**Product**
A rail-travelling pallet stacker for concrete block lines. It takes loaded pallets off the outfeed conveyor and builds a stack for the forklift.

**Who needs it**
Small block works where two people now carry pallets by hand. Dealers sell it and service it, so wear parts must be ones that any drive and bearing dealer stocks.

**What it fits**
- Pallets 900 to 950 mm wide; blocks stand on the middle 750 mm
- Conveyor 700 mm wide
- Stack on 100 mm floor bearers, 2,400 mm from the pick-up point, centre to centre
- Supply 380 V, three phases, 50 Hz, 3 kW
- The line's safety fence, with gate and emergency-stop signals

**Targets**
- 300 kg a lift, as one pallet or two end to end, up to 1,500 mm long
- Top pallet laid with its underside up to 900 mm above the floor; full stack 1,200 mm high
- Round trip within 40 s, all shift
- The load stays level, and stays up when power fails
- Everything within 1,250 mm of the conveyor's centreline on each side
- Ships in one piece through a container door, 2,340 wide by 2,280 high
- 600 kg at most, track included

**Site**
- Cement dust and damp, under a roof
- Floors up to 5 mm out of flat
- The customer's crew lays the track; allow 5 mm of gauge error

**Business**
- 120 machines a year
- A cheap product: price decides most sales
- Built by a small steel fabricator. There is no money for tooling beyond welding jigs, and few skilled fitters.

---

The load is 300 kg, held by two pallet edges. Blocks cover the middle 750 mm and the narrowest pallet is 900, so I have 75 mm of bare edge on each side to work with. Whatever grips it must also pass a 700 mm conveyor and a standing stack.

**One side or both**

A stacker with its mast on one side keeps the other side open. But 300 kg at the pallet's centre, 690 mm from the guides, puts 2,943 N x 0.69 m = 2,030 N m into one mast. If I straddle the line, each side carries 150 kg close to its own guides. Taking the load at the very tip, 205 mm inboard of the lift chain, that is 1,471 x 0.205 = 302 N m. I straddle it with four posts, 1,200 mm apart inside; the two sides join only above the stack. The crossbars' undersides are 1,343 mm up.

**Picking up an edge without a gripper**

Powered forks would need two actuators, their sensors and their cables on moving carriages. A flap hinged along each side needs none. It lies flat under load, folds up when it sinks past a pallet, and falls back by its weight. The tips stand 800 mm apart: 25 mm clear of the blocks, 50 mm clear of the conveyor, and 50 mm under the edge of a 900 pallet. Small heels stop the flap at 75 degrees, so its weight always brings it down again. Folded, it leaves about 973 mm between the sides, so a 950 pallet passes with 11 mm each side.

Five 35 x 10 arms carry each flap and rest on the level leg of a 63 x 40 x 8 angle. If a short pallet bears on only two arms, each takes 736 N at 87 mm beyond the leg's edge: 64 N m on 583 mm³, or 110 MPa. S235 yields at 235, but the arms' welds to the bar see 50 MPa, and their fatigue must be worked out. The hinge then holds down 736 x 87 / 44 = 1,455 N, which a 12 mm pin takes at 13 MPa in shear.

**Keeping two carriages level**

One motor per side would be simple, but loaded unequally they slip unequally, and 3% over a metre is 30 mm of tilt. So one 35 mm shaft across the top drives both lift chains. Half the lifting torque, 97 N m, twists it by only about 0.5 mm at the far chain.

Payload and carriages (about 90 kg) weigh 390 x 9.81 = 3,826 N. On a 20-tooth sprocket of 50.7 mm radius this needs 194 N m. A 1.5 kW motor gives 10.2 N m; through 17:1, a 2:1 chain and 85% efficiency it lifts 5,800 N at 218 mm/s. The cycloidal reducer does not hold by itself, so the motor has a 20 N m spring-applied brake against 194 / 34 = 5.7 N m of load.

The 2:1 chain earns its place at the shaft. On 36 teeth it pulls 194 / 0.109 = 1,780 N, and the shaft sees about 225 N m: 53 MPa on 4,209 mm³. With 18 teeth there and a slower reducer, the pull doubles and the stress reaches about 100 MPa, which is all I would allow at a keyway.

Each 10A lift chain carries 1,913 N against a breaking load of 21.8 kN. It is open, clipped to a tongue on the carriage, with its tail hanging free; a small fixed keeper holds it in the teeth.

Each carriage is two 50 x 40 tubes 1,190 mm long, running on two 60 x 40 guides with twelve sealed 40 mm track rollers. If the end legs carry everything, the rails see 957 N x 565 mm = 540 N m between them, about 39 MPa. The loaded rollers sit in round holes and the others in slots, so a fitter sets them against the tube as it comes. Steel noses on the roller lugs stop the carriage at both ends.

A raised carriage hangs on its chain alone, so each guide has ten holes, 100 mm apart, for a 12 mm lock pin under the end plate. They lie beside the rollers' tracks. The end plate comes down on the pin's 15 mm steel grip, which the end rollers' studs pass by 2 mm, so the lift needn't stop at an exact height. Spring balls keep the pin from sliding out. Should one pin take a whole carriage, 1,913 N at 14 mm from the guide's wall makes 27 N m, or 158 MPa, which suits C45 with its yield of 340. The pins stand 104 mm outside the chain, so the guide rollers then take 302 + 199 = 501 N m, about 1,350 N each.

**Wheels on a floor nobody will level**

A stiff frame on a bad floor stands on two wheels. With about 462 kg of gantry plus the load, one wheel may carry 762 x 9.81 / 2 = 3,740 N. At the keyway of a driven axle that makes 133 N m: 87 MPa at 25 mm diameter, but 169 MPa at 20. So the axle is 25 between its bearings, with journals of 20 for stock flange bearings. The idle axles don't turn and have no keyways, so they stay at 20.

The rail is 16 mm square bar. The left wheels have 19 mm grooves and guide; the right ones have 26 mm grooves and float. The gauge may therefore be 1.5 + 5 = 6.5 mm off.

One driven wheel would be cheaper, but it may be the one in the air. I drive both, from a cross shaft on top and chains down inside the 120 mm posts. Speeding up at 0.25 m/s² takes 190 N plus some 75 N of rolling drag. The driven pair grips with about 780 N at a friction of 0.2. A 0.75 kW motor through 23:1 gives 2,500 N at 250 mm/s, on an inverter for a soft start.

**What the shop makes**

At 120 a year nothing earns a die. The frame is sawn S235 tube, mostly with 3 mm walls, cut square and MIG welded in jigs. Cheeks, end plates and lugs are laser-cut plate. Wheels, axles and pins are turned from C45, and the keyways of the driven wheels and most sprockets are broached. Bearings, chains, gearmotors, lock pins, the 36-tooth sprocket and the electrical enclosure are bought.

**Leads, stops and assembly**

Two leads hang in a loop from a mast at mid-travel to an arm on the gantry. Supply and signals enter the mast's feed box through different connectors, so they can't be swapped. From the cabinet the cables follow the frame. Nothing trails to the carriages, because the height switches sit beside a guide and a cam on the left carriage works them.

The frame is welded and painted first, and the wheels go in. Each carriage then goes onto its guides from inside, and its rollers and tie rod follow. Shafts and motors come next, then chains, lock pins and cabinet. Slots under the motor feet and jack studs tension the closed chains. Each flap is the jig for its own five hinges: one rod runs through all ten knuckles while the fixed ones are welded.

**Check against the brief**

- 300 kg, 1,500 mm long: met; 5,800 N against 3,826, on flaps 1,760 long.
- Pallets, blocks and conveyor: met for 900 mm pallets; at 950 to be tested, because the folded flaps leave 11 mm a side and the guiding wheels wander by 1.5. The buyer must say how well his conveyor centres them.
- Laying height 900: met; the flaps stop 1,031 mm up in normal work. At the bottom they sink to 57, below the 100 mm bearers.
- Stack of 1,200: met, 143 mm under the crossbars.
- 40 s: to be tested. Travel takes 2 x (2.4 / 0.25 + 1) = 21 s and a full lift and descent 9 s; the slow approaches come on top. For all shift, the lift motor's heat at 180 starts an hour must be worked out.
- Level load, held without power: met by the shaft, with 0.5 mm of twist, and the brake, 20 N m against 5.7. I estimate 25 mm of run-on going down, to be tested.
- 1,250 mm each side: met; the mast's foot reaches 1,125, the other side 768.
- Container door: met; the gantry is 1,623 wide and 1,975 high, and the track and mast travel beside it.
- 600 kg: 530 estimated with the track; to be weighed.
- 3 kW: met in steady running; lifting takes 3,826 x 0.218 / 0.85 = 980 W at the motor shaft and travel about 80, though both motors at full rating would leave nothing spare. The lift motor draws about 22 A for a moment as it starts; if the buyer's supply can't bear that, it needs a soft starter. He has yet to be asked.
- Gauge error of 5 mm: met, 6.5.
- Floor 5 mm out: met for the driven axles, worked with one diagonal carrying all; the frame's twist is to be worked out and tested, because a stiff frame could rock a wheel 10 mm up, out of its 7.5 mm groove. If it does, the track must be shimmed.
- Stocked wear parts: missed in part; chains, bearings and track rollers are stocked, but wheels, hinge pins and most sprockets come from us. Before release the sprockets must become stock ones bored to our shafts, once it is checked that their hubs take these bores. Will the buyer accept wheels and hinge pins as spares that his dealers keep?
- Pick-up to stack, 2,400: met, with 2,600 of travel between the buffers.
- Fence signals: met; a safety relay takes them, cuts both motors and closes both brakes.
- Dust and damp: to be tested; bearings and track rollers are sealed, chains and flap hinges are not, and need a greasing plan. The cabinet's louvres have only coarse mats; finer ones must be weighed against its heat.
- Cost: not costed; parts and hours must be priced before release.
- Small fabricator: met on tooling, with welding jigs only; whether he can turn and broach is to be asked.

Some weak spots stay open. In normal work nothing catches a carriage if its lift chain or the chain from the motor breaks; whether a catch must be added is for our risk assessment to settle before release, and so far a margin of at least eleven and the fence are the protection. That is not enough for someone who goes in to free a block under a raised carriage, so four lock pins stand ready in the sills. Before anyone reaches beneath, the lift is jogged above a row of holes, a pin is pushed home under each end plate from the gap beside the post, both carriages are let down on the pins, and the isolator on the mast is locked off. Only the eye tells whether all four pins are back in the sills before a restart, so switches there must be added to the stop loop. The model still has our own sprockets instead of the stock ones. The chains are bare, so the whole track must lie inside that fence. The lift motor starts direct on line and can pull twice its rating, which still leaves each lift chain a margin of nearly four, if the two share the pull. The carriage angles pass the ends of the driven axles by only 7 mm, against which the welding tolerances must be added up.

design.py (build123d, millimetres) builds the pieces and their assembly, and ends with product, the parts list, where each made piece names the folder of its shop programs. Its other words: bodies: what moves as one, the first standing still; joins: how the copies of a body hold; joints: a tree, each at 0 in the pose drawn; stops: copies that meet at the end of a range; couples: gears, screws, belts and cables; followers: pushed along until they touch; cables: drawn only; order: each copy with the way it comes from, and how far; show: about six seconds of the product at work; stands: false if it is held, hung or bolted down; mounted: what a wall, door or bench holds; carries: the load of its use; yearly: how many are made in a year; spec: the ratings, loads, sizes and flows of such a product; drives: what moves each axis; tools: tool points with their payload. Part 1 of 4:

FILE: design.py
"""Rail-travelling pallet stacker for a concrete block line.

x across the gantry, y along the rails (driven end at +y), z up from the floor.
"""

import math
from collections import namedtuple

from build123d import *


X, Y, Z = Vector(1, 0, 0), Vector(0, 1, 0), Vector(0, 0, 1)
SIDES = (1, -1)  # right, left
ENDS = (-1, 1)  # idle, driven
ON_END = (Align.CENTER, Align.CENTER, Align.MIN)
HANGING = (Align.CENTER, Align.CENTER, Align.MAX)

BLUE, ORANGE, GREEN = "#0c6bd0 paint", "#f47a12 paint", "#2f7a5e paint"
GREY, DARK = "#b4b6aa paint", "#4a4845 paint"

# ---------------------------------------------------------------- stock
Tube = namedtuple("Tube", "w h wall r")
POST_TUBE = Tube(120, 120, 3, 6)
BEAM_TUBE = Tube(100, 100, 3, 6)
SILL_TUBE = Tube(80, 40, 3, 5)
GUIDE_TUBE = Tube(60, 40, 3, 4)
RAIL_TUBE = Tube(50, 40, 3, 4)
LEG_TUBE = Tube(60, 40, 5, 6)
ANCHOR_TUBE = Tube(50, 30, 3, 4)
THICK_PLATE, PLATE, END_PLATE_T, THIN_PLATE = 12.7, 9.53, 7.94, 6.35
SHEET, PANEL_T, DOOR_T, BEND_R = 1.52, 1.9, 1.9, 1.5

# Thread: pitch, across flats, head height, nut height, thin nut, washer (bore, outside, thickness), clearance hole
Thread = namedtuple("Thread", "pitch flats head nut thin washer clear")
M = {4: Thread(0.7, 7, 2.8, 3.2, 2.2, (4.3, 9, 0.8), 4.5), 5: Thread(0.8, 8, 3.5, 4.7, 2.7, (5.3, 10, 1), 5.5),
     6: Thread(1, 10, 4, 5.2, 3.2, (6.4, 12, 1.6), 6.6), 8: Thread(1.25, 13, 5.3, 6.8, 4, (8.4, 16, 1.6), 9),
     10: Thread(1.5, 16, 6.4, 8.4, 5, (10.5, 20, 2), 11), 12: Thread(1.75, 18, 7.5, 10.8, 6, (13, 24, 2.5), 13.5),
     14: Thread(2, 21, 8.8, 12.8, 7, (15, 28, 2.5), 15.5), 16: Thread(2, 24, 10, 14.8, 8, (17, 30, 3), 17.5),
     20: Thread(2.5, 30, 12.5, 18, 10, (21, 37, 3), 22)}
LOCK_NUT = {5: 6.2, 8: 9.2, 10: 11.4, 12: 14.4, 14: 17, 16: 19.6}  # ISO 7040, height over the collar
# DIN 6885 keys by shaft: width, height, depth in the shaft, depth in the hub, set screw over the key
Key = namedtuple("Key", "w h shaft hub screw")
KEY = {25: Key(8, 7, 4, 3.3, 8), 30: Key(8, 7, 4, 3.3, 8), 35: Key(10, 8, 5, 3.3, 8)}
# ISO 606 roller chains; width: over the riveted pins
Chain = namedtuple("Chain", "pitch roller inside plate height pin tooth width")
CHAIN_10A = Chain(15.875, 10.16, 9.4, 2, 14.6, 5.08, 8.4, 20.7)
CHAIN_12A = Chain(19.05, 11.91, 12.57, 2.4, 17.6, 5.94, 11.6, 25.9)

# ---------------------------------------------------------------- frame
WIDTH, LENGTH, TOP, POST_FOOT = 1440, 1760, 1740, 120
OUT_X, END_Y = WIDTH / 2, LENGTH / 2
IN_X, IN_Y = OUT_X - POST_TUBE.w, END_Y - POST_TUBE.h
POST_X, POST_Y = (OUT_X + IN_X) / 2, (END_Y + IN_Y) / 2
BEAM_X, BEAM_Y = OUT_X - BEAM_TUBE.w / 2, END_Y - BEAM_TUBE.w / 2
BEAM_IN_X, BEAM_IN_Y = OUT_X - BEAM_TUBE.w, END_Y - BEAM_TUBE.w
UNDER_BEAM, SILL_TOP = TOP - BEAM_TUBE.h, POST_FOOT + SILL_TUBE.h
CROSSBAR_Z = 1383
GUIDE_X, GUIDE_Y = OUT_X - GUIDE_TUBE.w / 2, 570
CROSS_BEARER_Y, LONG_BEARER_X = -270, -320
LONG_BEARER_L = BEAM_IN_Y + CROSS_BEARER_Y - SILL_TUBE.h / 2
CHEEK_TOP, IDLE_CHEEK_FOOT, DRIVE_CHEEK_FOOT = 180, 35, 27

# ---------------------------------------------------------------- track and wheels
TRAVEL = (-1450, 1150)  # the track is laid on site
GAUGE_X = 680
STRIP_W, STRIP_T, STRIP_TAIL, RAIL_BAR = 70, 6, 180, 16
TREAD_D, WHEEL_D, WHEEL_W, GROOVE_FLARE = 80, 95, 40, 2.5
GROOVE_W, WIDE_GROOVE_W = 19, 26  # the left wheels guide and the right ones float, so the gauge may be 6.5 off either way
BUFFER_D, BUFFER_L, BUFFER_STUD, BUFFER_Z, BUFFER_POST = 65, 80, 45, 170, (60, 20, 200)  # the buffers meet the flat faces of the posts
TRACK_Y = sum(TRAVEL) / 2
RAIL_L = TRAVEL[1] - TRAVEL[0] + LENGTH + 2 * BUFFER_L
STRIP_L = RAIL_L + 2 * (BUFFER_POST[1] + STRIP_TAIL)
ANCHOR_PITCH, ANCHOR_COUNT, ANCHOR_OFFSET, ANCHOR_SINK = 550, 9, 22, 16.5  # countersunk M8 floor anchors, which the flanges clear
FLAG = (100, 80, 8, 50)  # foot, leg, wall, length; read from the side, so an uneven floor leaves the gap as it is
FLAG_HEEL_X = -GAUGE_X - STRIP_W / 2 - FLAG[0]
FLAG_X = FLAG_HEEL_X + FLAG[2]
STATIONS = (1050, 750, -1050, -1350)  # pick-up, slow down, slow down, stack
AXLE_Z = STRIP_T + RAIL_BAR + TREAD_D / 2
AXLE_D, IDLE_SEAT_D, IDLE_SHANK_L, IDLE_THREAD_L, DRIVE_AXLE_L = 20, 19.98, 137, 27, 208
DRIVE_AXLE_X, SHAFT_EDGE = POST_X + 1.5, 0.5
HUB_SEAT_D, HUB_SEAT_L, HUB_SEAT_CONE = 25, 128, 4  # a driven axle is thicker between its bearings, where wheel and sprocket are keyed
WHEEL_BEARING = (20, 28.6, 47, 14)  # 6204: bore, inner ring, outside, width
WHEEL_SEAT_D, WHEEL_SHOULDER_D, SPACER_D, SPACER_BORE, SPACER_EDGE = 46.99, 41, 26, 20.5, 0.5
WHEEL_HUB_D, WHEEL_HUB_L = 48, 16
AXLE_SHIM = (20.1, 28, 1)  # chosen from 0 to 2 thick to suit each fork, whose width is the post tube's and may be 1 off either way
OUTER_SPACER_L, INNER_SPACER_L = OUT_X - GAUGE_X - WHEEL_W / 2, GAUGE_X - WHEEL_W / 2 - IN_X - AXLE_SHIM[2]
MIDDLE_SPACER_L = WHEEL_W - 2 * WHEEL_BEARING[3]
FLANGE_BOLTS, FLANGE_TILT, FLANGE_EAR_T, AXLE_PASS_D = 90, 25, 11, 34  # UCFL204

# ---------------------------------------------------------------- sprockets, bearings, gearmotors
Sprocket = namedtuple("Sprocket", "chain teeth tip bore hub length")
LIFT_SPROCKET = Sprocket(CHAIN_10A, 20, 109, 35, 60, 36)
PRIMARY_SPROCKET = Sprocket(CHAIN_12A, 18, 119, 35, 60, 50)
SHAFT_SPROCKET = Sprocket(CHAIN_12A, 36, 229, 35, 80, 50)  # large, so that its chain bends the lift shaft little
TRAVEL_SPROCKET = Sprocket(CHAIN_10A, 14, 79, 30, 54, 32)
MOTOR_SPROCKET = TRAVEL_SPROCKET._replace(bore=25)
WHEEL_SPROCKET = Sprocket(CHAIN_10A, 14, 79, HUB_SEAT_D, WHEEL_HUB_D, 32)


def pitch_radius(sprocket):
    return sprocket.chain.pitch / 2 / math.sin(math.pi / sprocket.teeth)


def chain_slant(first, second, span):
    """The angle between a chain's strands and the line through its sprockets' centres."""
    return math.degrees(math.asin((pitch_radius(second) - pitch_radius(first)) / span))


def chain_links(first, second, span):
    slant = chain_slant(first, second, span)
    strands = 2 * span * math.cos(math.radians(slant)) / first.chain.pitch
    return strands + (first.teeth + second.teeth) / 2 + (second.teeth - first.teeth) * slant / 180


def chain_span(first, second, links):
    """The distance between two sprockets at which a chain of so many links is taut."""
    span = links * first.chain.pitch / 2
    for _ in range(8):
        span += (links - chain_links(first, second, span)) * first.chain.pitch / 2
    return span


# Bearing units: bore, centre height, length, bolt spacing, width, foot, housing, ring, ring width, short side, bolt
Block = namedtuple("Block", "bore height length bolts width foot housing ring ring_w short bolt")
UCP207 = Block(35, 47.6, 167, 127, 48, 18, 91, 47, 42.9, 17.5, 14)
UCP206 = Block(30, 42.9, 165, 121, 48, 17, 80, 41, 38.1, 15.9, 14)
UCFL204 = Block(20, 15, 113, FLANGE_BOLTS, 25.5, FLANGE_EAR_T, 60, 30, 31, 12.7, 10)
# Cycloidal brake gearmotors: size factor, ratio, shaft, centre height, foot holes across and along, foot, bolt, tilt of the terminal box
Gearmotor = namedtuple("Gearmotor", "k ratio shaft height across along foot bolt tilt")
LIFT_UNIT = Gearmotor(1, 17, 35, 140, 250, 100, 20, 12, 0)  # size XWD3, 1.5 kW, 1400 rpm
TRAVEL_UNIT = Gearmotor(0.75, 23, 25, 100, 180, 90, 15, 10, 40)  # size XWD2, 0.75 kW, 1390 rpm
FEET_AT, DISC_AT, DISC_T, THROW, BOX_AT, BOX_OUT = 232, (224, 240), 12, 1.5, 532, 150  # times the size factor

# ---------------------------------------------------------------- lift drive
LIFT = (-30, 1070)
PEDESTAL_H, PEDESTAL_W, PEDESTAL_L, PEDESTAL_T, STIFFENER_W = 50, 60, 180, 6, 50
LIFT_Y, LIFT_Z = pitch_radius(LIFT_SPROCKET), TOP + PEDESTAL_H + UCP207.height
LIFT_SHAFT_L, CENTRE_HOLE = 1396, (4, 8, 9.2)  # drill, countersink, depth to the point
# With 300 kg the primary chain pulls 1,780 N and bends the shaft with 225 N m: 53 MPa at its keyway, which endures 105.
PRIMARY_X, PRIMARY_LINKS = -543, 70
PRIMARY_SPAN = chain_span(PRIMARY_SPROCKET, SHAFT_SPROCKET, PRIMARY_LINKS)
LIFT_MOTOR_X, LIFT_MOTOR_Z = -552, TOP + PLATE + LIFT_UNIT.height
PRIMARY_RISE = math.degrees(math.asin((LIFT_Z - LIFT_MOTOR_Z) / PRIMARY_SPAN))
LIFT_MOTOR_Y = LIFT_Y - PRIMARY_SPAN * math.cos(math.radians(PRIMARY_RISE))
MOTOR_PLATE, MOTOR_SLOT = (180, 320), 20
LOAD_PITCHES, TAIL_PITCHES = 81, 27
KEEPER_D, KEEPER_L, KEEPER_NECK, KEEPER_W, KEEPER_REACH, KEEPER_ANGLE, KEEPER_LEAN = 22, 22, 10, 32, 71.5, 25, 45
KEEPER_Y = LIFT_Y + KEEPER_REACH * math.cos(math.radians(KEEPER_ANGLE))
KEEPER_Z = LIFT_Z + KEEPER_REACH * math.sin(math.radians(KEEPER_ANGLE))
SENSOR_D, SENSOR_L, TOOTH_GAP = 12, 60, 1.2  # the layer counter
COUNTER_TAB = (46, 30, 5, 14)  # length, width, thickness, hole from its tip

# ---------------------------------------------------------------- travel drive
POST_SPAN, TRAVEL_SPAN = 112 * CHAIN_10A.pitch, 13 * CHAIN_10A.pitch  # chains inside the posts
TRAVEL_Z = AXLE_Z + POST_SPAN
POST_CHAIN_X, TRAVEL_BLOCK_X, TRAVEL_PRIMARY_X, TRAVEL_SHAFT_L = 630, 540, -468, 1360
JACK_PLATE, JACK_STUD_L = (180, 55), 100
SHELF, SHELF_TOP, GUSSET_L, GUSSET_X = (180, 290), TOP - 14, 165, -318
TRAVEL_MOTOR_X, TRAVEL_MOTOR_Z = -475, SHELF_TOP + TRAVEL_UNIT.height
TRAVEL_MOTOR_Y = POST_Y - math.sqrt(TRAVEL_SPAN ** 2 - (TRAVEL_Z - TRAVEL_MOTOR_Z) ** 2)
GUSSET_H = SHELF_TOP - PLATE - UNDER_BEAM - BEAM_TUBE.r
# The station sensor is sure to 9.7 mm, and the guiding wheels wander by 1.5
STATION_SENSOR_D, STATION_SENSOR_Y, STATION_SENSOR_Z, FLAG_GAP, STATION_NUT = 18, 90, 55, 5, (24, 4)
SENSOR_BRACKET, BRACKET_X = (90, 90, 6, 40), -770  # foot, leg, wall, width; its heel

# ---------------------------------------------------------------- carriages and flaps
FACE_X, CARRIAGE_Y = 550, 595  # the carrier angles pass the driven axles by 7
BACK_X = FACE_X + RAIL_TUBE.h
LOWER_RAIL_Z, CARRIAGE_TOP, LEG_FOOT = 260, 500, 50
LEG_Y = CARRIAGE_Y - LEG_TUBE.w / 2
UPRIGHT_L = CARRIAGE_TOP - LOWER_RAIL_Z - 2 * RAIL_TUBE.w
END_PLATE_W, END_PLATE_FOOT, END_PLATE_R = 218, 255, 20
ROLLER_D, ROLLER_W, ROLLER_BORE, ROLLER_PLAY, ROLLER_SPACER, ROLLER_HOLE = 40, 21, 17, 0.05, 7, 12.5  # NATR17
ROLLER_SET = 3
ROLLER_Z, END_ROLLER_Z, LUG_X = (282, 467), (215, 545), 656  # the end rollers' studs pass the lock pins by 2
ROLLER_X = [GUIDE_X + s * (GUIDE_TUBE.w / 2 + ROLLER_D / 2 + ROLLER_PLAY) for s in ENDS]
END_ROLLER_Y = GUIDE_Y + GUIDE_TUBE.h / 2 + ROLLER_D / 2 + ROLLER_PLAY
STUD_FLATS, STUD_HEAD, STUD_SEAT_D, STUD_SEAT_L, STUD_THREAD_L, STUD_RUN_OUT, ROLLER_SPACER_D = 24, 6, 16.98, 20.5, 33, 3, 24
LUG_R, LUG_NOSE, LUG_LEG, LUG_LEG_W = 14, 25, 100, 16
# Four pins hold the raised carriages by their end plates; the holes in the guides clear the rollers' tracks. In work the pins stand in the sills.
LOCK_PIN_D, LOCK_PIN_L, LOCK_PIN_GRIP, LOCK_PIN_HOLE = 12, 47, (15, 45), 13  # the tip stays clear of the switch rail
LOCK_PIN_X, LOCK_PIN_LIFTS, LOCK_PIN_REST_Y = 19, range(100, 1001, 100), 690  # from the guide's middle; the lifts they hold, less 1.5 for the thicker grip; their place on the sill
TIE_X, TIE_Z, TIE_D, TIE_WALL, TIE_L, TIE_STUD_L, TIE_STUD_IN = 748, 377, 20, 4, 1100, 100, 30
CHAIN_X = BACK_X + ANCHOR_TUBE.h / 2
ANCHOR_L, ANCHOR_FOOT = 90, CARRIAGE_TOP - RAIL_TUBE.w
CHAIN_PIN_Z = LIFT_Z - LOAD_PITCHES * CHAIN_10A.pitch
JIG_HOLE, JIG_HOLE_Z = 6, 524
TONGUE_W, TONGUE_FOOT, TONGUE_SHOULDER, TONGUE_EYE, TONGUE_HOLE = 43.8, ANCHOR_FOOT - 3, 534, 15, 5.2  # inside the anchor
CARRIER_W, CARRIER_H, CARRIER_T, CARRIER_Z = 63, 40, 8, 39
KNUCKLE_L, FIXED_KNUCKLE_D, FLAP_KNUCKLE_D, KNUCKLE_BORE, KNUCKLE_GAP, KNUCKLE_EDGE = 44, 22, 20, 12.5, 2, 1
HINGE_X, HINGE_Z = FACE_X - CARRIER_T - FIXED_KNUCKLE_D / 2, CARRIER_Z + CARRIER_T + FIXED_KNUCKLE_D / 2
HINGES = ((-858, 1), (-440, 1), (0, 1), (440, -1), (858, -1))  # each arm, and the side of its fixed knuckle
PIN_D, PIN_HEAD_D, PIN_HEAD_L, PIN_TIP, CLIP = 12, 16, 3, 3, (9, 18.5, 1.1)
PIN_GRIP = 2 * (KNUCKLE_L + KNUCKLE_GAP)
SHIM = (12.1, 18, 1.5)  # two shims at the middle hinge locate the flap; at the other four the knuckles may be 2 off either way
FLAP_TIP_X, FLAP_BAR_W, FLAP_T, ARM_W, FLAP_UP = 400, 40, 10, 35, 75
ARM_L = HINGE_X - FLAP_KNUCKLE_D / 2 - FLAP_TIP_X - FLAP_BAR_W
HEEL = (8, 8, 20)  # stops the flap short of upright
TAB, TAB_Y = (40, 20, 50), 470

# ---------------------------------------------------------------- height switches
SWITCH_RAIL, SWITCH_RAIL_X, SWITCH_FACE_Y = (40, 6), -685, 534
SWITCH_X, SWITCH_T = -640, 25
SWITCH_Z = (300, 1308, 1385, 258)  # bottom, top, upper and lower final limit
SWITCH_HOLES, SWITCH_ENTRY = ((-33, 9), (-57, -9)), (-52, 5)
LEVER_L, LEVER_REST, LEVER_ROLLER_D, LEVER_ROLLER_AT = 28, 40, 16, 43
LEVER_TRAILS = (-1, 1, 1, -1, 1, -1)  # each lever leans away from the cam that comes to it; the last two are the travel's
CAM_FOOT, CAM_H, CAM_RISE, CAM_LOW, CAM_RAMP = LOWER_RAIL_Z - TAB[1], 150, 33, 15, 30
CAM_REACH = -SWITCH_X - BACK_X - CAM_RISE  # from a switch's spindle to the crest of its cam
LEVER_PRESSED = math.degrees(math.acos((CAM_REACH - LEVER_ROLLER_D / 2 - 0.05) / LEVER_L))
# The switches trip at 21, 957, 1034 and -21 of the stroke; the parked carriage holds the bottom one pressed.
# Lowering 300 kg, the lift stops in 25 mm: 7 until the contactor drops, 7.5 until the brake bites, 10.5 of braking. Going up it stops in 17.
LEVER_AT = (LEVER_PRESSED, *[LEVER_REST] * 5)

# ---------------------------------------------------------------- end limits of the travel, under the left sill
END_RAMP = (180, 4, 25, 35)  # length, rise at its ends and at its crest, length of a slope
END_SWITCH_X, END_SWITCH_Y = FLAG_X + END_RAMP[2] + CAM_REACH, 400
SWITCH_PLATE, SWITCH_PLATE_TIP = (40, 6, 100), 15  # width, thickness, length; how far it stands out past the spindle
END_SWITCH_Z = POST_FOOT - SWITCH_PLATE[1]
# Each trips 25 past its station. From full speed the gantry then stops in 45 mm, 30 short of the buffers.
END_TRIP, LEVER_LAG = 25, 44  # lag: from the ramp's tip to the spindle as it trips
END_RAMP_Y = [station + e * (END_SWITCH_Y + END_TRIP - LEVER_LAG + END_RAMP[0] / 2) for e, station in zip(ENDS, (STATIONS[-1], STATIONS[0]))]

# ---------------------------------------------------------------- trailing leads, fitted on site
# They hang in a loop from a mast at mid-travel to an arm on the left driven post: 1,750 long, for a reach of 1,310 either way.
TOW_ARM, TOW_X, LEAD_Z, LEAD_PITCH, LOOP_FOOT = (70, 6, 135), -830, 1150, 32, 380  # the arm's width, thickness and length
MAST, MAST_X, MAST_Y, MAST_FOOT, MAST_ANCHORS = (50, 50, 5, 1330), -1020, POST_Y + TRACK_Y, 160, 120
FEED_BOX, FEED_EAR, FEED_GLAND_AT, FEED_PLUGS = (110, 150, 95), (30, 16, 4), 70, (-35, 30)  # supply below, signals above
FEED_Z = LEAD_Z + FEED_BOX[1] / 2
FEED_SCREWS = [e * (FEED_BOX[1] + FEED_EAR[1]) / 2 for e in ENDS]
# Connectors: thread, tail, across flats, shell, poles, their circle. Neither lead fits the other's connector.
Connector = namedtuple("Connector", "d tail flats shell poles circle")
SUPPLY_PLUG, SIGNAL_PLUG = Connector(20, 14, 27, 26, 5, 12), Connector(16, 10, 20, 18, 12, 10)

# ---------------------------------------------------------------- cabinet, a stock enclosure: x to the right and y up, seen from its door
CABINET_W, CABINET_H, CABINET_D, CABINET_X, CABINET_Z, JAMB = 500, 400, 200, -465, 1525, 25
SKIN_Y = CABINET_H / 2 + SHEET
ROOF_EAVE, ROOF_LIP, SEAM = 18, 12, 0.6
LOUVRE, LOUVRE_PITCH, LOUVRE_COUNT, LOUVRE_Y = (70, 10, 5), 20, 8, 50
OPENING_W, OPENING_H = CABINET_W - 2 * JAMB, CABINET_H - 2 * JAMB
DOOR_W, DOOR_H, DOOR_LIP, PIVOT_X, PIVOT_Z = OPENING_W - 6, OPENING_H - 2.2, 12, -216, 194
DOOR_OPEN = 2 * math.degrees(math.atan2(OPENING_W / 2 + PIVOT_X, CABINET_D - PIVOT_Z))  # where its face meets the jamb
CONTROL_HOLE, CONTROL_X, CONTROL_Y = 22.3, (-175, -108), (115, 35, -45)
LOCK_X, LOCK_Y, LOCK_HOLE, LOCK_L = 180, 30, 20.3, 20
# From here on the inside. A gutter runs round behind the door; the lock's cam bears on its back, and its lip squeezes the gasket
WINDOW_W, WINDOW_H, GUTTER_Z, GASKET, GASKET_SQUEEZE, DOOR_PAD = 410, 331, CABINET_D - LOCK_L, 8, 2.4, (10, 30)
PIVOT_D, PIVOT_HOLE, PIVOT_BOSS, PIVOT_THREAD_L, PIVOT_L = 5, 5.2, 11, 12, 35
FILTER = (90, 170, 5)
CABINET_STUDS = [(x, y) for x in (-120, 120) for y in (-140, 150)]
PANEL_W, PANEL_H, EARTH_AT, DOOR_EARTH_AT, CASE_EARTH_AT = 406, 328, (190, -148), (-170, -135), (222, 75)
PANEL_Z = SHEET + M[8].nut
DIN_L, DIN_ROWS, DIN_SCREWS, DIN_H = PANEL_W, (85, -75), (-190, 0, 190), 7.5
DIN_Z = PANEL_Z + PANEL_T
# Gear on the DIN rails: width, height, depth, row, places
GEAR = {"Power supply": (40, 90, 100, 0, (-181,)), "PLC": (130, 90, 75, 0, (-95,)), "Safety relay": (22.5, 90, 110, 0, (-18,)),
        "Brake relay": (16, 80, 70, 0, (2,)), "Brake rectifier": (25, 70, 55, 0, (24, 50)), "Phase relay": (18, 82, 65, 0, (73,)),
        "Control breaker": (18, 82, 70, 0, (92,)), "Main breaker": (54, 82, 70, 0, (129,)), "Main contactor": (45, 77, 87, 0, (180,)),
        "Inverter": (72, 140, 125, 1, (-166,)), "Lift contactor": (45, 77, 87, 1, (-100, -54)),
        "Overload relay": (45, 70, 80, 1, (-4,)), "Terminal row": (170, 52, 48, 1, (115,))}
MOTOR_GLANDS = ((38, 50), (66, 90))
SENSOR_GLANDS = ((96, 50), (118, 90), (140, 50), (162, 90), (184, 50), (52, 135), (82, 135), (107, 135))
LEAD_GLANDS = ((205, 140), (150, 140))  # supply, signals of the block line
MOTOR_CABLE, SENSOR_CABLE, GLAND_TAIL, GLAND_PITCH = 10, 5, 8, 1.5


# ================================================================ plain shapes
def tube(section, length):
    """A length of rectangular tube along z."""
    with BuildPart() as part:
        with BuildSketch():
            RectangleRounded(section.w, section.h, section.r)
            RectangleRounded(section.w - 2 * section.wall, section.h - 2 * section.wall, section.r - section.wall, mode=Mode.SUBTRACT)
        extrude(amount=length)
    return part.part


def flat_bar(w, h, length):
    with BuildPart() as part:
        Box(w, h, length, align=ON_END)
    return part.part


def angle_bar(w, h, wall, length):
    """An angle along z, with its heel on the axis."""
    with BuildPart() as part:
        with BuildSketch():
            Polygon((0, 0), (w, 0), (w, wall), (wall, wall), (wall, h), (0, h), align=None)
        extrude(amount=length)
    return part.part


def turned(*profile):
    """The body of revolution about z of a profile of (radius, z)."""
    with BuildPart() as part:
        with BuildSketch(Plane.XZ):
            Polygon(*profile, align=None)
        revolve(axis=Axis.Z)
    return part.part


def sleeve(d, bore, length, edge=SPACER_EDGE):
    with BuildPart() as part:
        Cylinder(d / 2, length, align=ON_END)
        Cylinder(bore / 2, length, align=ON_END, mode=Mode.SUBTRACT)
        if edge:
            chamfer(part.edges().filter_by(GeomType.CIRCLE), edge)
    return part.part


def drilled(body, holes):
    """A body with through holes, each (place, direction, diameter)."""
    with BuildPart() as part:
        add(body)
        for at, way, d in holes:
            with Locations(Plane(at, z_dir=way)):
                Cylinder(d / 2, 4 * POST_TUBE.w, mode=Mode.SUBTRACT)
    return part.part


def plate(sketch, thickness):
    with BuildPart() as part:
        extrude(sketch, amount=thickness, dir=Z)
    return part.part


def ramp_cam(length, low, rise, slope, thickness):
    """Its back lies along y from the origin, and its crest toward +x."""
    with BuildPart() as part:
        with BuildSketch():
            Polygon((0, 0), (low, 0), (rise, slope), (rise, length - slope), (low, length), (0, length), align=None)
        extrude(amount=thickness)
    return part.part


# ================================================================ track
STRIP_HOLES = [((ANCHOR_OFFSET * (-1) ** k, STRIP_T / 2, STRIP_L / 2 + (k - (ANCHOR_COUNT - 1) / 2) * ANCHOR_PITCH), -Y, M[8].clear)
               for k in range(ANCHOR_COUNT)]
BUFFER_HOLES = [((0, BUFFER_POST[1] / 2, BUFFER_Z - STRIP_T), -Y, M[16].clear)]
MAST_HOLES = [((MAST[0] / 2, 0, FEED_Z + y - PLATE), Y, 5) for y in FEED_SCREWS]


def make_base_strip():
    with BuildPart() as part:
        Box(STRIP_W, STRIP_T, STRIP_L, align=ON_END)
        with Locations(*[Plane(at, z_dir=-way) for at, way, _ in STRIP_HOLES]):
            CounterSinkHole(M[8].clear / 2, ANCHOR_SINK / 2, STRIP_T + 1, counter_sink_angle=90)
    return part.part


def make_rail():
    return flat_bar(RAIL_BAR, RAIL_BAR, RAIL_L)


def make_buffer_post():
    return drilled(flat_bar(*BUFFER_POST), BUFFER_HOLES)


def make_station_flag():
    return angle_bar(*FLAG)


def make_end_ramp():
    return ramp_cam(*END_RAMP, THICK_PLATE)


def make_mast():
    with BuildPart() as part:
        add(angle_bar(*MAST))
        with Locations(*[Plane(at, z_dir=-way) for at, way, _ in MAST_HOLES]):
            Hole(MAST_HOLES[0][2] / 2, MAST[2])
    return part.part


def make_mast_foot():
    # Four holes for M10 floor anchors
    with BuildPart() as part:
        with BuildSketch():
            RectangleRounded(MAST_FOOT, MAST_FOOT, 10)
            with GridLocations(MAST_ANCHORS, MAST_ANCHORS, 2, 2):
                Circle(M[10].clear / 2, mode=Mode.SUBTRACT)
        extrude(amount=PLATE)
    return part.part


# ================================================================ frame
def make_post():
    return tube(POST_TUBE, TOP - POST_FOOT)


def make_end_beam():
    return tube(BEAM_TUBE, 2 * IN_X)


def make_side_beam():
    return tube(BEAM_TUBE, 2 * IN_Y)


def make_crossbar():
    return tube(SILL_TUBE, 2 * IN_X)


SILL_HOLES = [((0, 0, IN_Y + e * LOCK_PIN_REST_Y), Y, LOCK_PIN_HOLE) for e in ENDS]
GUIDE_HOLES = [((LOCK_PIN_X, 0, END_PLATE_FOOT + height - LOCK_PIN_D / 2 - SILL_TOP), Y, LOCK_PIN_HOLE) for height in LOCK_PIN_LIFTS]


def make_sill():
    return drilled(tube(SILL_TUBE, 2 * IN_Y), SILL_HOLES)


def make_guide():
    return drilled(tube(GUIDE_TUBE, UNDER_BEAM - SILL_TOP), GUIDE_HOLES)


def make_cross_bearer():
    return tube(SILL_TUBE, 2 * BEAM_IN_X)


def make_long_bearer():
    return tube(GUIDE_TUBE, LONG_BEARER_L)


def cheek(foot, holes):
    """A wheel cheek about its axle."""
    with BuildPart() as part:
        with BuildSketch() as outline:
            with Locations((0, (CHEEK_TOP + foot) / 2 - AXLE_Z)):
                Rectangle(POST_TUBE.h, CHEEK_TOP - foot)
            fillet(outline.vertices(), 2)
        extrude(amount=PLATE)
        for at, d in holes:
            with Locations(at):
                Hole(d / 2)
    return part.part


FLANGE_HOLES = [(s * FLANGE_BOLTS / 2 * math.cos(math.radians(FLANGE_TILT)), s * FLANGE_BOLTS / 2 * math.sin(math.radians(FLANGE_TILT)))
                for s in ENDS]


def make_idle_cheek():
    return cheek(IDLE_CHEEK_FOOT, [((0, 0), SPACER_BORE)])


def make_drive_cheek():
    # Two bolt holes for a UCFL204 flange bearing
    return cheek(DRIVE_CHEEK_FOOT, [((0, 0), AXLE_PASS_D), *[(at, M[UCFL204.bolt].clear) for at in FLANGE_HOLES]])


def foot_holes(unit):
    return [(a * unit.along / 2, b * unit.across / 2) for a in ENDS for b in ENDS]


def motor_plate(size, middle, unit):
    """A plate about the middle of a gearmotor's feet; the slots tension its chain."""
    with BuildPart() as part:
        with BuildSketch() as outline:
            with Locations((0, middle)):
                Rectangle(*size)
            fillet(outline.vertices(), 3)
            with Locations(*foot_holes(unit)):
                SlotCenterToCenter(MOTOR_SLOT, M[unit.bolt].clear, rotation=90, mode=Mode.SUBTRACT)
        extrude(amount=PLATE)
    return part.part


def make_motor_plate():
    return motor_plate(MOTOR_PLATE, 0, LIFT_UNIT)


def make_motor_shelf():
    return motor_plate(SHELF, BEAM_IN_Y - SHELF[1] / 2 - TRAVEL_MOTOR_Y, TRAVEL_UNIT)


def make_gusset():
    with BuildPart() as part:
        with BuildSketch():
            Polygon((0, 0), (-GUSSET_L, 0), (-GUSSET_L, -6), (-6, -GUSSET_H), (0, -GUSSET_H), align=None)
        extrude(amount=THIN_PLATE)
    return part.part


PEDESTAL_HOLES = [((PEDESTAL_H / 2, PEDESTAL_W / 2, PEDESTAL_L / 2 + s * UCP207.bolts / 2), -X, M[UCP207.bolt].clear) for s in ENDS]


def make_pedestal():
    """A channel on its side; a UCP207 pillow block stands on the upper flange."""
    with BuildPart() as part:
        with BuildSketch():
            Rectangle(PEDESTAL_H, PEDESTAL_W, align=(Align.CENTER, Align.MIN))
            with Locations((0, PEDESTAL_T)):
                Rectangle(PEDESTAL_H - 2 * PEDESTAL_T, PEDESTAL_W, align=(Align.CENTER, Align.MIN), mode=Mode.SUBTRACT)
        extrude(amount=PEDESTAL_L)
        for at, way, d in PEDESTAL_HOLES:
            with Locations(Plane(at, z_dir=way)):
                Cylinder(d / 2, PEDESTAL_T, align=ON_END, mode=Mode.SUBTRACT)
    return part.part


def make_stiffener():
    return flat_bar(STIFFENER_W, PEDESTAL_T, PEDESTAL_H)


def make_keeper_arm():
    with BuildPart() as part:
        with BuildSketch() as outline:
            drop, w = TOP - KEEPER_Z, KEEPER_W / 2
            lean = KEEPER_LEAN * w / drop
            Polygon((lean - w, w), (KEEPER_LEAN - w, drop), (KEEPER_LEAN + w, drop), (lean + w, w), align=None)
            fillet(outline.vertices().group_by(Axis.Y)[-1], 5)
            Circle(M[10].clear / 2, mode=Mode.SUBTRACT)
        extrude(amount=END_PLATE_T)
    return part.part


KEEPER_PROFILE = [(M[10].clear / 2, 0), (8, 0), (8, KEEPER_NECK), (KEEPER_D / 2 - 1, KEEPER_NECK), (KEEPER_D / 2, KEEPER_NECK + 1),
                  (KEEPER_D / 2, KEEPER_NECK + KEEPER_L - 1), (KEEPER_D / 2 - 1, KEEPER_NECK + KEEPER_L), (M[10].clear / 2, KEEPER_NECK + KEEPER_L)]


def make_keeper():
    """Stands just clear of the lift chain, so that the loose tail can't lift it out of the teeth."""
    return turned(*KEEPER_PROFILE)


def jack_plate(hole):
    with BuildPart() as part:
        with BuildSketch():
            RectangleRounded(*JACK_PLATE, 3)
            with GridLocations(UCP206.bolts, 0, 2, 1):
                Circle(hole / 2, mode=Mode.SUBTRACT)
        extrude(amount=PLATE)
    return part.part


def make_jack_foot():
    # Two M14 threads for the jack studs
    return jack_plate(UCP206.bolt)


def make_bearing_plate():
    return jack_plate(M[UCP206.bolt].clear)


COUNTER_HOLES = [((0, COUNTER_TAB[2] / 2, COUNTER_TAB[0] - COUNTER_TAB[3]), -Y, SENSOR_D + 0.5)]
BRACKET_HOLES = [((0, POST_FOOT - STATION_SENSOR_Z, SENSOR_BRACKET[3] / 2), X, STATION_SENSOR_D + 0.5)]
SWITCH_PLATE_HOLES = [((v, -SWITCH_PLATE[1] / 2, SWITCH_PLATE_TIP - u), Y, 4) for u, v in SWITCH_HOLES]
TOW_HOLES = [((e * LEAD_PITCH / 2, TOW_ARM[1] / 2, -TOW_X - OUT_X), -Y, 16) for e in ENDS]
SWITCH_RAIL_HOLES = [((SWITCH_X + u - SWITCH_RAIL_X, -SWITCH_RAIL[1] / 2, z + v - SILL_TOP), Y, 4) for z in SWITCH_Z for u, v in SWITCH_HOLES]


def make_counter_tab():
    return drilled(flat_bar(COUNTER_TAB[1], COUNTER_TAB[2], COUNTER_TAB[0]), COUNTER_HOLES)


def make_sensor_bracket():
    return drilled(angle_bar(*SENSOR_BRACKET), BRACKET_HOLES)


def make_switch_rail():
    return drilled(flat_bar(*SWITCH_RAIL, UNDER_BEAM - SILL_TOP), SWITCH_RAIL_HOLES)


def make_switch_plate():
    return drilled(flat_bar(*SWITCH_PLATE), SWITCH_PLATE_HOLES)


def make_tow_arm():
    # Two M16 x 1.5 threads for the glands that grip the trailing leads
    return drilled(flat_bar(*TOW_ARM), TOW_HOLES)


# ================================================================ wheels, shafts, sprockets
def tread_profile(groove):
    """The grooved rim, from z = 0 to the wheel's width; it runs on 16 mm square bar."""
    r, w, flange = WHEEL_D / 2, WHEEL_W, (WHEEL_W - groove) / 2
    return [(r - 1.5, 0), (r, 1.5), (r, flange - GROOVE_FLARE), (TREAD_D / 2, flange),
            (TREAD_D / 2, w - flange), (r, w - flange + GROOVE_FLARE), (r, w - 1.5), (r - 1.5, w)]


def make_idle_wheel(groove=GROOVE_W):
    # Two seats for 6204 bearings, 47 M7
    seat, depth, shoulder = WHEEL_SEAT_D / 2, WHEEL_BEARING[3], WHEEL_SHOULDER_D / 2
    return turned(*tread_profile(groove), (seat + 0.5, WHEEL_W), (seat, WHEEL_W - 0.5), (seat, WHEEL_W - depth), (shoulder, WHEEL_W - depth),
                  (shoulder, depth), (seat, depth), (seat, 0.5), (seat + 0.5, 0))


def make_wide_idle_wheel():
    return make_idle_wheel(WIDE_GROOVE_W)


def keyed(body, bore, length, screw_at):
    """A hub with an H7 bore, a DIN 6885 keyway toward +x and a set screw over the key."""
    key = KEY[bore]
    with BuildPart() as part:
        add(body)
        add(turned((0, 0), (bore / 2 + 0.5, 0), (bore / 2, 0.5), (bore / 2, length - 0.5), (bore / 2 + 0.5, length), (0, length)), mode=Mode.SUBTRACT)
        Box(bore / 2 + key.hub, key.w, length, align=(Align.MIN, Align.CENTER, Align.MIN), mode=Mode.SUBTRACT)
        with Locations(Plane((0, 0, screw_at), z_dir=X)):
            Cylinder(key.screw / 2, 2 * bore, align=ON_END, mode=Mode.SUBTRACT)
    return part.part


DRIVE_WHEEL_L, WHEEL_SCREW_AT = WHEEL_W + WHEEL_HUB_L, WHEEL_W + WHEEL_HUB_L / 2


def make_drive_wheel(groove=GROOVE_W):
    hub = WHEEL_HUB_D / 2
    blank = turned((0, 0), *tread_profile(groove), (hub, WHEEL_W), (hub, DRIVE_WHEEL_L - 1), (hub - 1, DRIVE_WHEEL_L), (0, DRIVE_WHEEL_L))
    return keyed(blank, HUB_SEAT_D, DRIVE_WHEEL_L, WHEEL_SCREW_AT)


def make_wide_drive_wheel():
    return make_drive_wheel(WIDE_GROOVE_W)


IDLE_TIP = IDLE_SHANK_L / 2 + IDLE_THREAD_L
AXLE_END = [(IDLE_SEAT_D / 2, IDLE_SHANK_L / 2 - 0.5), (IDLE_SEAT_D / 2 - 0.5, IDLE_SHANK_L / 2), (8, IDLE_SHANK_L / 2), (8, IDLE_TIP - 1.5), (6.5, IDLE_TIP)]


def make_idle_axle():
    # M16 at both ends; seat for 6204 bearings, 20 g6
    return turned((0, -IDLE_TIP), *[(r, -z) for r, z in reversed(AXLE_END)], *AXLE_END, (0, IDLE_TIP))


def make_outer_spacer():
    return sleeve(SPACER_D, SPACER_BORE, OUTER_SPACER_L)


def make_inner_spacer():
    return sleeve(SPACER_D, SPACER_BORE, INNER_SPACER_L)


def make_bearing_spacer():
    return sleeve(SPACER_D, SPACER_BORE, MIDDLE_SPACER_L)


# Keyways of each shaft: middle and length
LIFT_KEY_L, PRIMARY_KEY_L, TRAVEL_KEY_L, WHEEL_KEY_L = 32, 45, 28, 28


def hub_middle(sprocket):
    """From the middle of a sprocket's teeth to the middle of its length."""
    return (sprocket.length - sprocket.chain.tooth) / 2


LIFT_KEYWAYS = [*[(s * (CHAIN_X - hub_middle(LIFT_SPROCKET)), LIFT_KEY_L) for s in SIDES], (PRIMARY_X + hub_middle(PRIMARY_SPROCKET), PRIMARY_KEY_L)]
TRAVEL_KEYWAYS = [*[(s * (POST_CHAIN_X - hub_middle(TRAVEL_SPROCKET)), TRAVEL_KEY_L) for s in SIDES],
                  (TRAVEL_PRIMARY_X + hub_middle(TRAVEL_SPROCKET), TRAVEL_KEY_L)]
AXLE_KEYWAYS = [(x - DRIVE_AXLE_X, WHEEL_KEY_L) for x in (POST_CHAIN_X + hub_middle(WHEEL_SPROCKET), GAUGE_X + WHEEL_W / 2 + WHEEL_HUB_L - WHEEL_KEY_L / 2 - 1)]
# The long shafts fit no vise: two holes under their bearings screw them to the table for their keyways
LIFT_SHAFT_HOLES = [((UCP207.bore / 2, 0, s * BEAM_X), -X, M[5].clear) for s in SIDES]
TRAVEL_SHAFT_HOLES = [((UCP206.bore / 2, 0, s * TRAVEL_BLOCK_X), -X, M[5].clear) for s in SIDES]
LIFT_CENTRES = [((0, 0, e * LIFT_SHAFT_L / 2), -e * Z, CENTRE_HOLE[0]) for e in ENDS]


def shaft(d, length, keyways):
    """Bright bar about its middle, with DIN 6885 keyways in line toward +x."""
    key = KEY[d]
    with BuildPart() as part:
        Cylinder(d / 2, length)
        chamfer(part.edges().filter_by(GeomType.CIRCLE), SHAFT_EDGE)
        with BuildSketch(Plane.YZ.offset(d / 2 - key.shaft)):
            for at, key_length in keyways:
                with Locations((0, at)):
                    SlotOverall(key_length, key.w, rotation=90)
        extrude(amount=key.h, mode=Mode.SUBTRACT)
    return part.part


def make_lift_shaft():
    r, mouth, depth = CENTRE_HOLE[0] / 2, CENTRE_HOLE[1] / 2, CENTRE_HOLE[2]
    with BuildPart() as part:
        add(drilled(shaft(UCP207.bore, LIFT_SHAFT_L, LIFT_KEYWAYS), LIFT_SHAFT_HOLES))
        with Locations(*[Plane(at, z_dir=-way) for at, way, _ in LIFT_CENTRES]):
            add(turned((0, 0), (0, -depth), (r, 0.6 * r - depth), (r, r - mouth), (mouth, 0)), mode=Mode.SUBTRACT)
    return part.part


def make_travel_shaft():
    return drilled(shaft(UCP206.bore, TRAVEL_SHAFT_L, TRAVEL_KEYWAYS), TRAVEL_SHAFT_HOLES)


JOURNAL = [(HUB_SEAT_D / 2, HUB_SEAT_L / 2), (AXLE_D / 2, HUB_SEAT_L / 2 + HUB_SEAT_CONE),
           (AXLE_D / 2, DRIVE_AXLE_L / 2 - SHAFT_EDGE), (AXLE_D / 2 - SHAFT_EDGE, DRIVE_AXLE_L / 2)]


def make_drive_axle():
    # A journal at each end for a UCFL204 flange bearing, 20 h7
    with BuildPart() as part:
        add(shaft(HUB_SEAT_D, DRIVE_AXLE_L, AXLE_KEYWAYS))
        add(turned((0, -DRIVE_AXLE_L / 2), *[(r, -z) for r, z in reversed(JOURNAL)], *JOURNAL, (0, DRIVE_AXLE_L / 2)), mode=Mode.INTERSECT)
    return part.part


def tooth_arcs(sprocket):
    """One ISO 606 pitch, anticlockwise from a gap on +x: arcs as (start, middle, end)."""
    chain, half = sprocket.chain, 180 / sprocket.teeth
    seat, tip = 0.505 * chain.roller + 0.05, sprocket.tip / 2
    flank = 0.12 * chain.roller * (sprocket.teeth + 2)
    roller = Vector(pitch_radius(sprocket), 0)
    way = (-X).rotate(Axis.Z, half / 2 - 70)
    foot, centre = roller + way * seat, roller + way * (seat + flank)
    reach = centre.length
    swing = math.degrees(math.acos((tip ** 2 + reach ** 2 - flank ** 2) / (2 * tip * reach)))
    top = (centre.normalized() * tip).rotate(Axis.Z, -swing)
    bulge = centre + ((foot + top) / 2 - centre).normalized() * flank

    def before(p):
        return Vector(p.X, -p.Y)

    def after(p):
        return before(p).rotate(Axis.Z, 2 * half)

    return [(before(foot), roller - X * seat, foot), (foot, bulge, top), (top, (X * tip).rotate(Axis.Z, half), after(top)),
            (after(top), after(bulge), after(foot))]


def sprocket_profile(sprocket):
    """The blank's outside; the teeth are thinned at their tips, to lead the chain in."""
    tip, w, hub = sprocket.tip / 2, sprocket.chain.tooth, sprocket.hub / 2
    return [(tip - 6, 0), (tip, 1.5), (tip, w - 1.5), (tip - 6, w), (hub, w), (hub, sprocket.length - 1), (hub - 1, sprocket.length)]


def screw_station(sprocket):
    return (sprocket.length + sprocket.chain.tooth) / 2


def toothed(sprocket, turn=0):
    """turn: from the keyway to the first gap."""
    with BuildPart() as blank:
        with BuildSketch():
            with BuildLine():
                for k in range(sprocket.teeth):
                    for arc in tooth_arcs(sprocket):
                        ThreePointArc(*[p.rotate(Axis.Z, turn + k * 360 / sprocket.teeth) for p in arc])
            make_face()
        extrude(amount=sprocket.length)
        profile = [(r + 0.01 * (r == sprocket.tip / 2), z) for r, z in sprocket_profile(sprocket)]
        add(turned((0, 0), *profile, (0, sprocket.length)), mode=Mode.INTERSECT)
    return keyed(blank.part, sprocket.bore, sprocket.length, screw_station(sprocket))


def make_lift_sprocket():
    return toothed(LIFT_SPROCKET)


def make_primary_sprocket():
    return toothed(PRIMARY_SPROCKET)


def make_shaft_sprocket():
    return toothed(SHAFT_SPROCKET, PRIMARY_RISE * (1 - PRIMARY_SPROCKET.teeth / SHAFT_SPROCKET.teeth))


def make_travel_sprocket():
    return toothed(TRAVEL_SPROCKET)


def make_motor_sprocket():
    return toothed(MOTOR_SPROCKET)


def make_wheel_sprocket():
    return toothed(WHEEL_SPROCKET)


# ================================================================ carriages and flaps
def make_carriage_rail():
    return tube(RAIL_TUBE, 2 * CARRIAGE_Y)


def make_upright():
    return tube(GUIDE_TUBE, UPRIGHT_L)


def make_drop_leg():
    return tube(LEG_TUBE, LOWER_RAIL_Z - LEG_FOOT)


def make_end_plate():
    """About its lower inner corner. The load bears on the two rollers in round holes; the tie rod drops into the open slot."""
    with BuildPart() as part:
        with BuildSketch() as outline:
            Rectangle(END_PLATE_W, CARRIAGE_TOP - END_PLATE_FOOT, align=Align.MIN)
            fillet(outline.vertices().group_by(Axis.X)[-1], END_PLATE_R)
            with Locations(*[(x - FACE_X, z - END_PLATE_FOOT) for x, z in zip(ROLLER_X, ROLLER_Z)]):
                Circle(ROLLER_HOLE / 2, mode=Mode.SUBTRACT)
            with Locations(*[(x - FACE_X, z - END_PLATE_FOOT) for x, z in zip(ROLLER_X, reversed(ROLLER_Z))]):
                SlotCenterToCenter(ROLLER_SET, ROLLER_HOLE, mode=Mode.SUBTRACT)
            with Locations((END_PLATE_W, TIE_Z - END_PLATE_FOOT)):
                SlotCenterToCenter(2 * (FACE_X + END_PLATE_W - TIE_X), ROLLER_HOLE, mode=Mode.SUBTRACT)
        extrude(amount=END_PLATE_T)
    return part.part


def make_roller_lug():
    """About its roller. The leg lies on the end plate; the nose is the lift's steel stop."""
    inner = CARRIAGE_Y + END_PLATE_T - END_ROLLER_Y
    with BuildPart() as part:
        with BuildSketch() as outline:
            Polygon((-LUG_R, LUG_NOSE), (-LUG_R, -LUG_R), (inner, -LUG_NOSE), (inner, -LUG_LEG), (inner + LUG_LEG_W, -LUG_LEG),
                    (inner + LUG_LEG_W, -LUG_NOSE), (LUG_R, -LUG_R), (LUG_R, LUG_NOSE), align=None)
            fillet(outline.vertices().group_by(Axis.Y)[-1], LUG_R - 3)
            SlotCenterToCenter(ROLLER_SET, ROLLER_HOLE, mode=Mode.SUBTRACT)
        extrude(amount=PLATE)
    return part.part


STUD_TIP = STUD_SEAT_L + STUD_THREAD_L
STUD_HEAD_PROFILE = [(STUD_FLATS / 2 - 0.5, -STUD_HEAD), (STUD_FLATS / 2 + 2.5, 1.5 - STUD_HEAD)]
STUD_PROFILE = [(STUD_SEAT_D / 2, 0), (STUD_SEAT_D / 2, STUD_SEAT_L - 0.5), (STUD_SEAT_D / 2 - 0.5, STUD_SEAT_L), (6, STUD_SEAT_L), (6, STUD_TIP - 1.2), (4.8, STUD_TIP)]


def make_roller_stud():
    # Seat for a NATR17 track roller, 17 g6, and an M12 tail; the head bears on z = 0
    with BuildPart() as part:
        with BuildSketch(Plane.XY.offset(-STUD_HEAD)):
            RegularPolygon(STUD_FLATS / 2 / math.cos(math.pi / 6), 6)
        extrude(amount=STUD_HEAD)
        add(turned((0, -STUD_HEAD), *STUD_HEAD_PROFILE, (STUD_HEAD_PROFILE[-1][0], 0), (0, 0)), mode=Mode.INTERSECT)
        add(turned((0, 0), *STUD_PROFILE, (0, STUD_TIP)))
    return part.part


def make_roller_spacer():
    return sleeve(ROLLER_SPACER_D, ROLLER_HOLE, ROLLER_SPACER)


def make_tie_rod():
    return sleeve(TIE_D, TIE_D - 2 * TIE_WALL, TIE_L, 0)


ANCHOR_HOLES = [((0, ANCHOR_TUBE.h / 2, JIG_HOLE_Z - ANCHOR_FOOT), -Y, JIG_HOLE)]
TONGUE_HOLES = [((0, z - CHAIN_PIN_Z, THICK_PLATE), -Z, d) for z, d in ((CHAIN_PIN_Z, TONGUE_HOLE), (JIG_HOLE_Z, JIG_HOLE))]


def make_chain_anchor():
    """The tongue is welded in at both ends of the tube, while a jig pin through the hole sets it at the same height in both carriages."""
    return drilled(tube(ANCHOR_TUBE, ANCHOR_L), ANCHOR_HOLES)


def make_chain_tongue():
    """About its eye, which has the size of an inner link and stands above the anchor: the chain's connecting link is clipped on in the open."""
    w, neck = TONGUE_W / 2, TONGUE_EYE / 2
    foot, shoulder, mouth = [z - CHAIN_PIN_Z for z in (TONGUE_FOOT, TONGUE_SHOULDER, ANCHOR_FOOT + ANCHOR_L)]
    with BuildPart() as part:
        with BuildSketch():
            with BuildLine():
                Polyline((-neck, 0), (-neck, mouth), (-w, shoulder), (-w, foot), (w, foot), (w, shoulder), (neck, mouth), (neck, 0))
                ThreePointArc((neck, 0), (0, neck), (-neck, 0))
            make_face()
        extrude(amount=THICK_PLATE, dir=Z)
        for at, _, d in TONGUE_HOLES:
            with Locations(at):
                Hole(d / 2)
    return part.part


def make_carrier_angle():
    return angle_bar(CARRIER_W, CARRIER_H, CARRIER_T, LENGTH)


def make_fixed_knuckle():
    return sleeve(FIXED_KNUCKLE_D, KNUCKLE_BORE, KNUCKLE_L, KNUCKLE_EDGE)


def make_flap_knuckle():
    return sleeve(FLAP_KNUCKLE_D, KNUCKLE_BORE, KNUCKLE_L, KNUCKLE_EDGE)


PIN_GROOVE_W = CLIP[2] + 0.2
PIN_L = PIN_GRIP + PIN_GROOVE_W + PIN_TIP


def make_hinge_pin():
    # Groove for a DIN 6799 size 9 clip
    r, head, groove = PIN_D / 2, PIN_HEAD_D / 2, CLIP[0] / 2
    return turned((0, -PIN_HEAD_L), (head, -PIN_HEAD_L), (head, 0), (r, 0), (r, PIN_GRIP), (groove, PIN_GRIP), (groove, PIN_GRIP + PIN_GROOVE_W),
                  (r, PIN_GRIP + PIN_GROOVE_W), (r, PIN_L - 1), (r - 1, PIN_L), (0, PIN_L))


def make_flap_bar():
    return flat_bar(FLAP_BAR_W, FLAP_T, LENGTH)


def make_flap_arm():
    return flat_bar(ARM_W, FLAP_T, ARM_L)


def make_flap_heel():
    return flat_bar(*HEEL)


def make_striker_tab():
    return flat_bar(*TAB)


def make_switch_cam():
    return ramp_cam(CAM_H, CAM_LOW, CAM_RISE, CAM_RAMP, PLATE)

# ================================================================ cabinet
def louvre():
    """A hood on z = 0 that opens toward -y."""
    length, w, h = LOUVRE
    with BuildPart() as part:
        with BuildSketch(Plane.YZ):
            Polygon((-w / 2, 0), (w / 2, 0), (-w / 2, h), align=None)
        extrude(amount=length / 2, both=True)
        with BuildSketch(Plane.XZ):
            Polygon((-length / 2, 0), (length / 2, 0), (length / 2 - h, h), (h - length / 2, h), align=None)
        extrude(amount=w / 2, both=True, mode=Mode.INTERSECT)
    return part.part


LOUVRE_ROWS = [LOUVRE_Y + (k - (LOUVRE_COUNT - 1) / 2) * LOUVRE_PITCH for k in range(LOUVRE_COUNT)]


FLOOR_HOLES = [(at, d + 0.3) for places, d in ((MOTOR_GLANDS + LEAD_GLANDS, 16), (SENSOR_GLANDS, 12)) for at in places]
DOOR_HOLES = [*[((x, y), CONTROL_HOLE) for x in CONTROL_X for y in CONTROL_Y], ((LOCK_X, LOCK_Y), LOCK_HOLE)]


def rim(w, h, wall, z0, z1):
    """A wall round a rectangular opening."""
    with BuildPart() as part:
        with BuildSketch(Plane.XY.offset(z0)):
            Rectangle(w + 2 * wall, h + 2 * wall)
            Rectangle(w, h, mode=Mode.SUBTRACT)
        extrude(amount=z1 - z0)
    return part.part
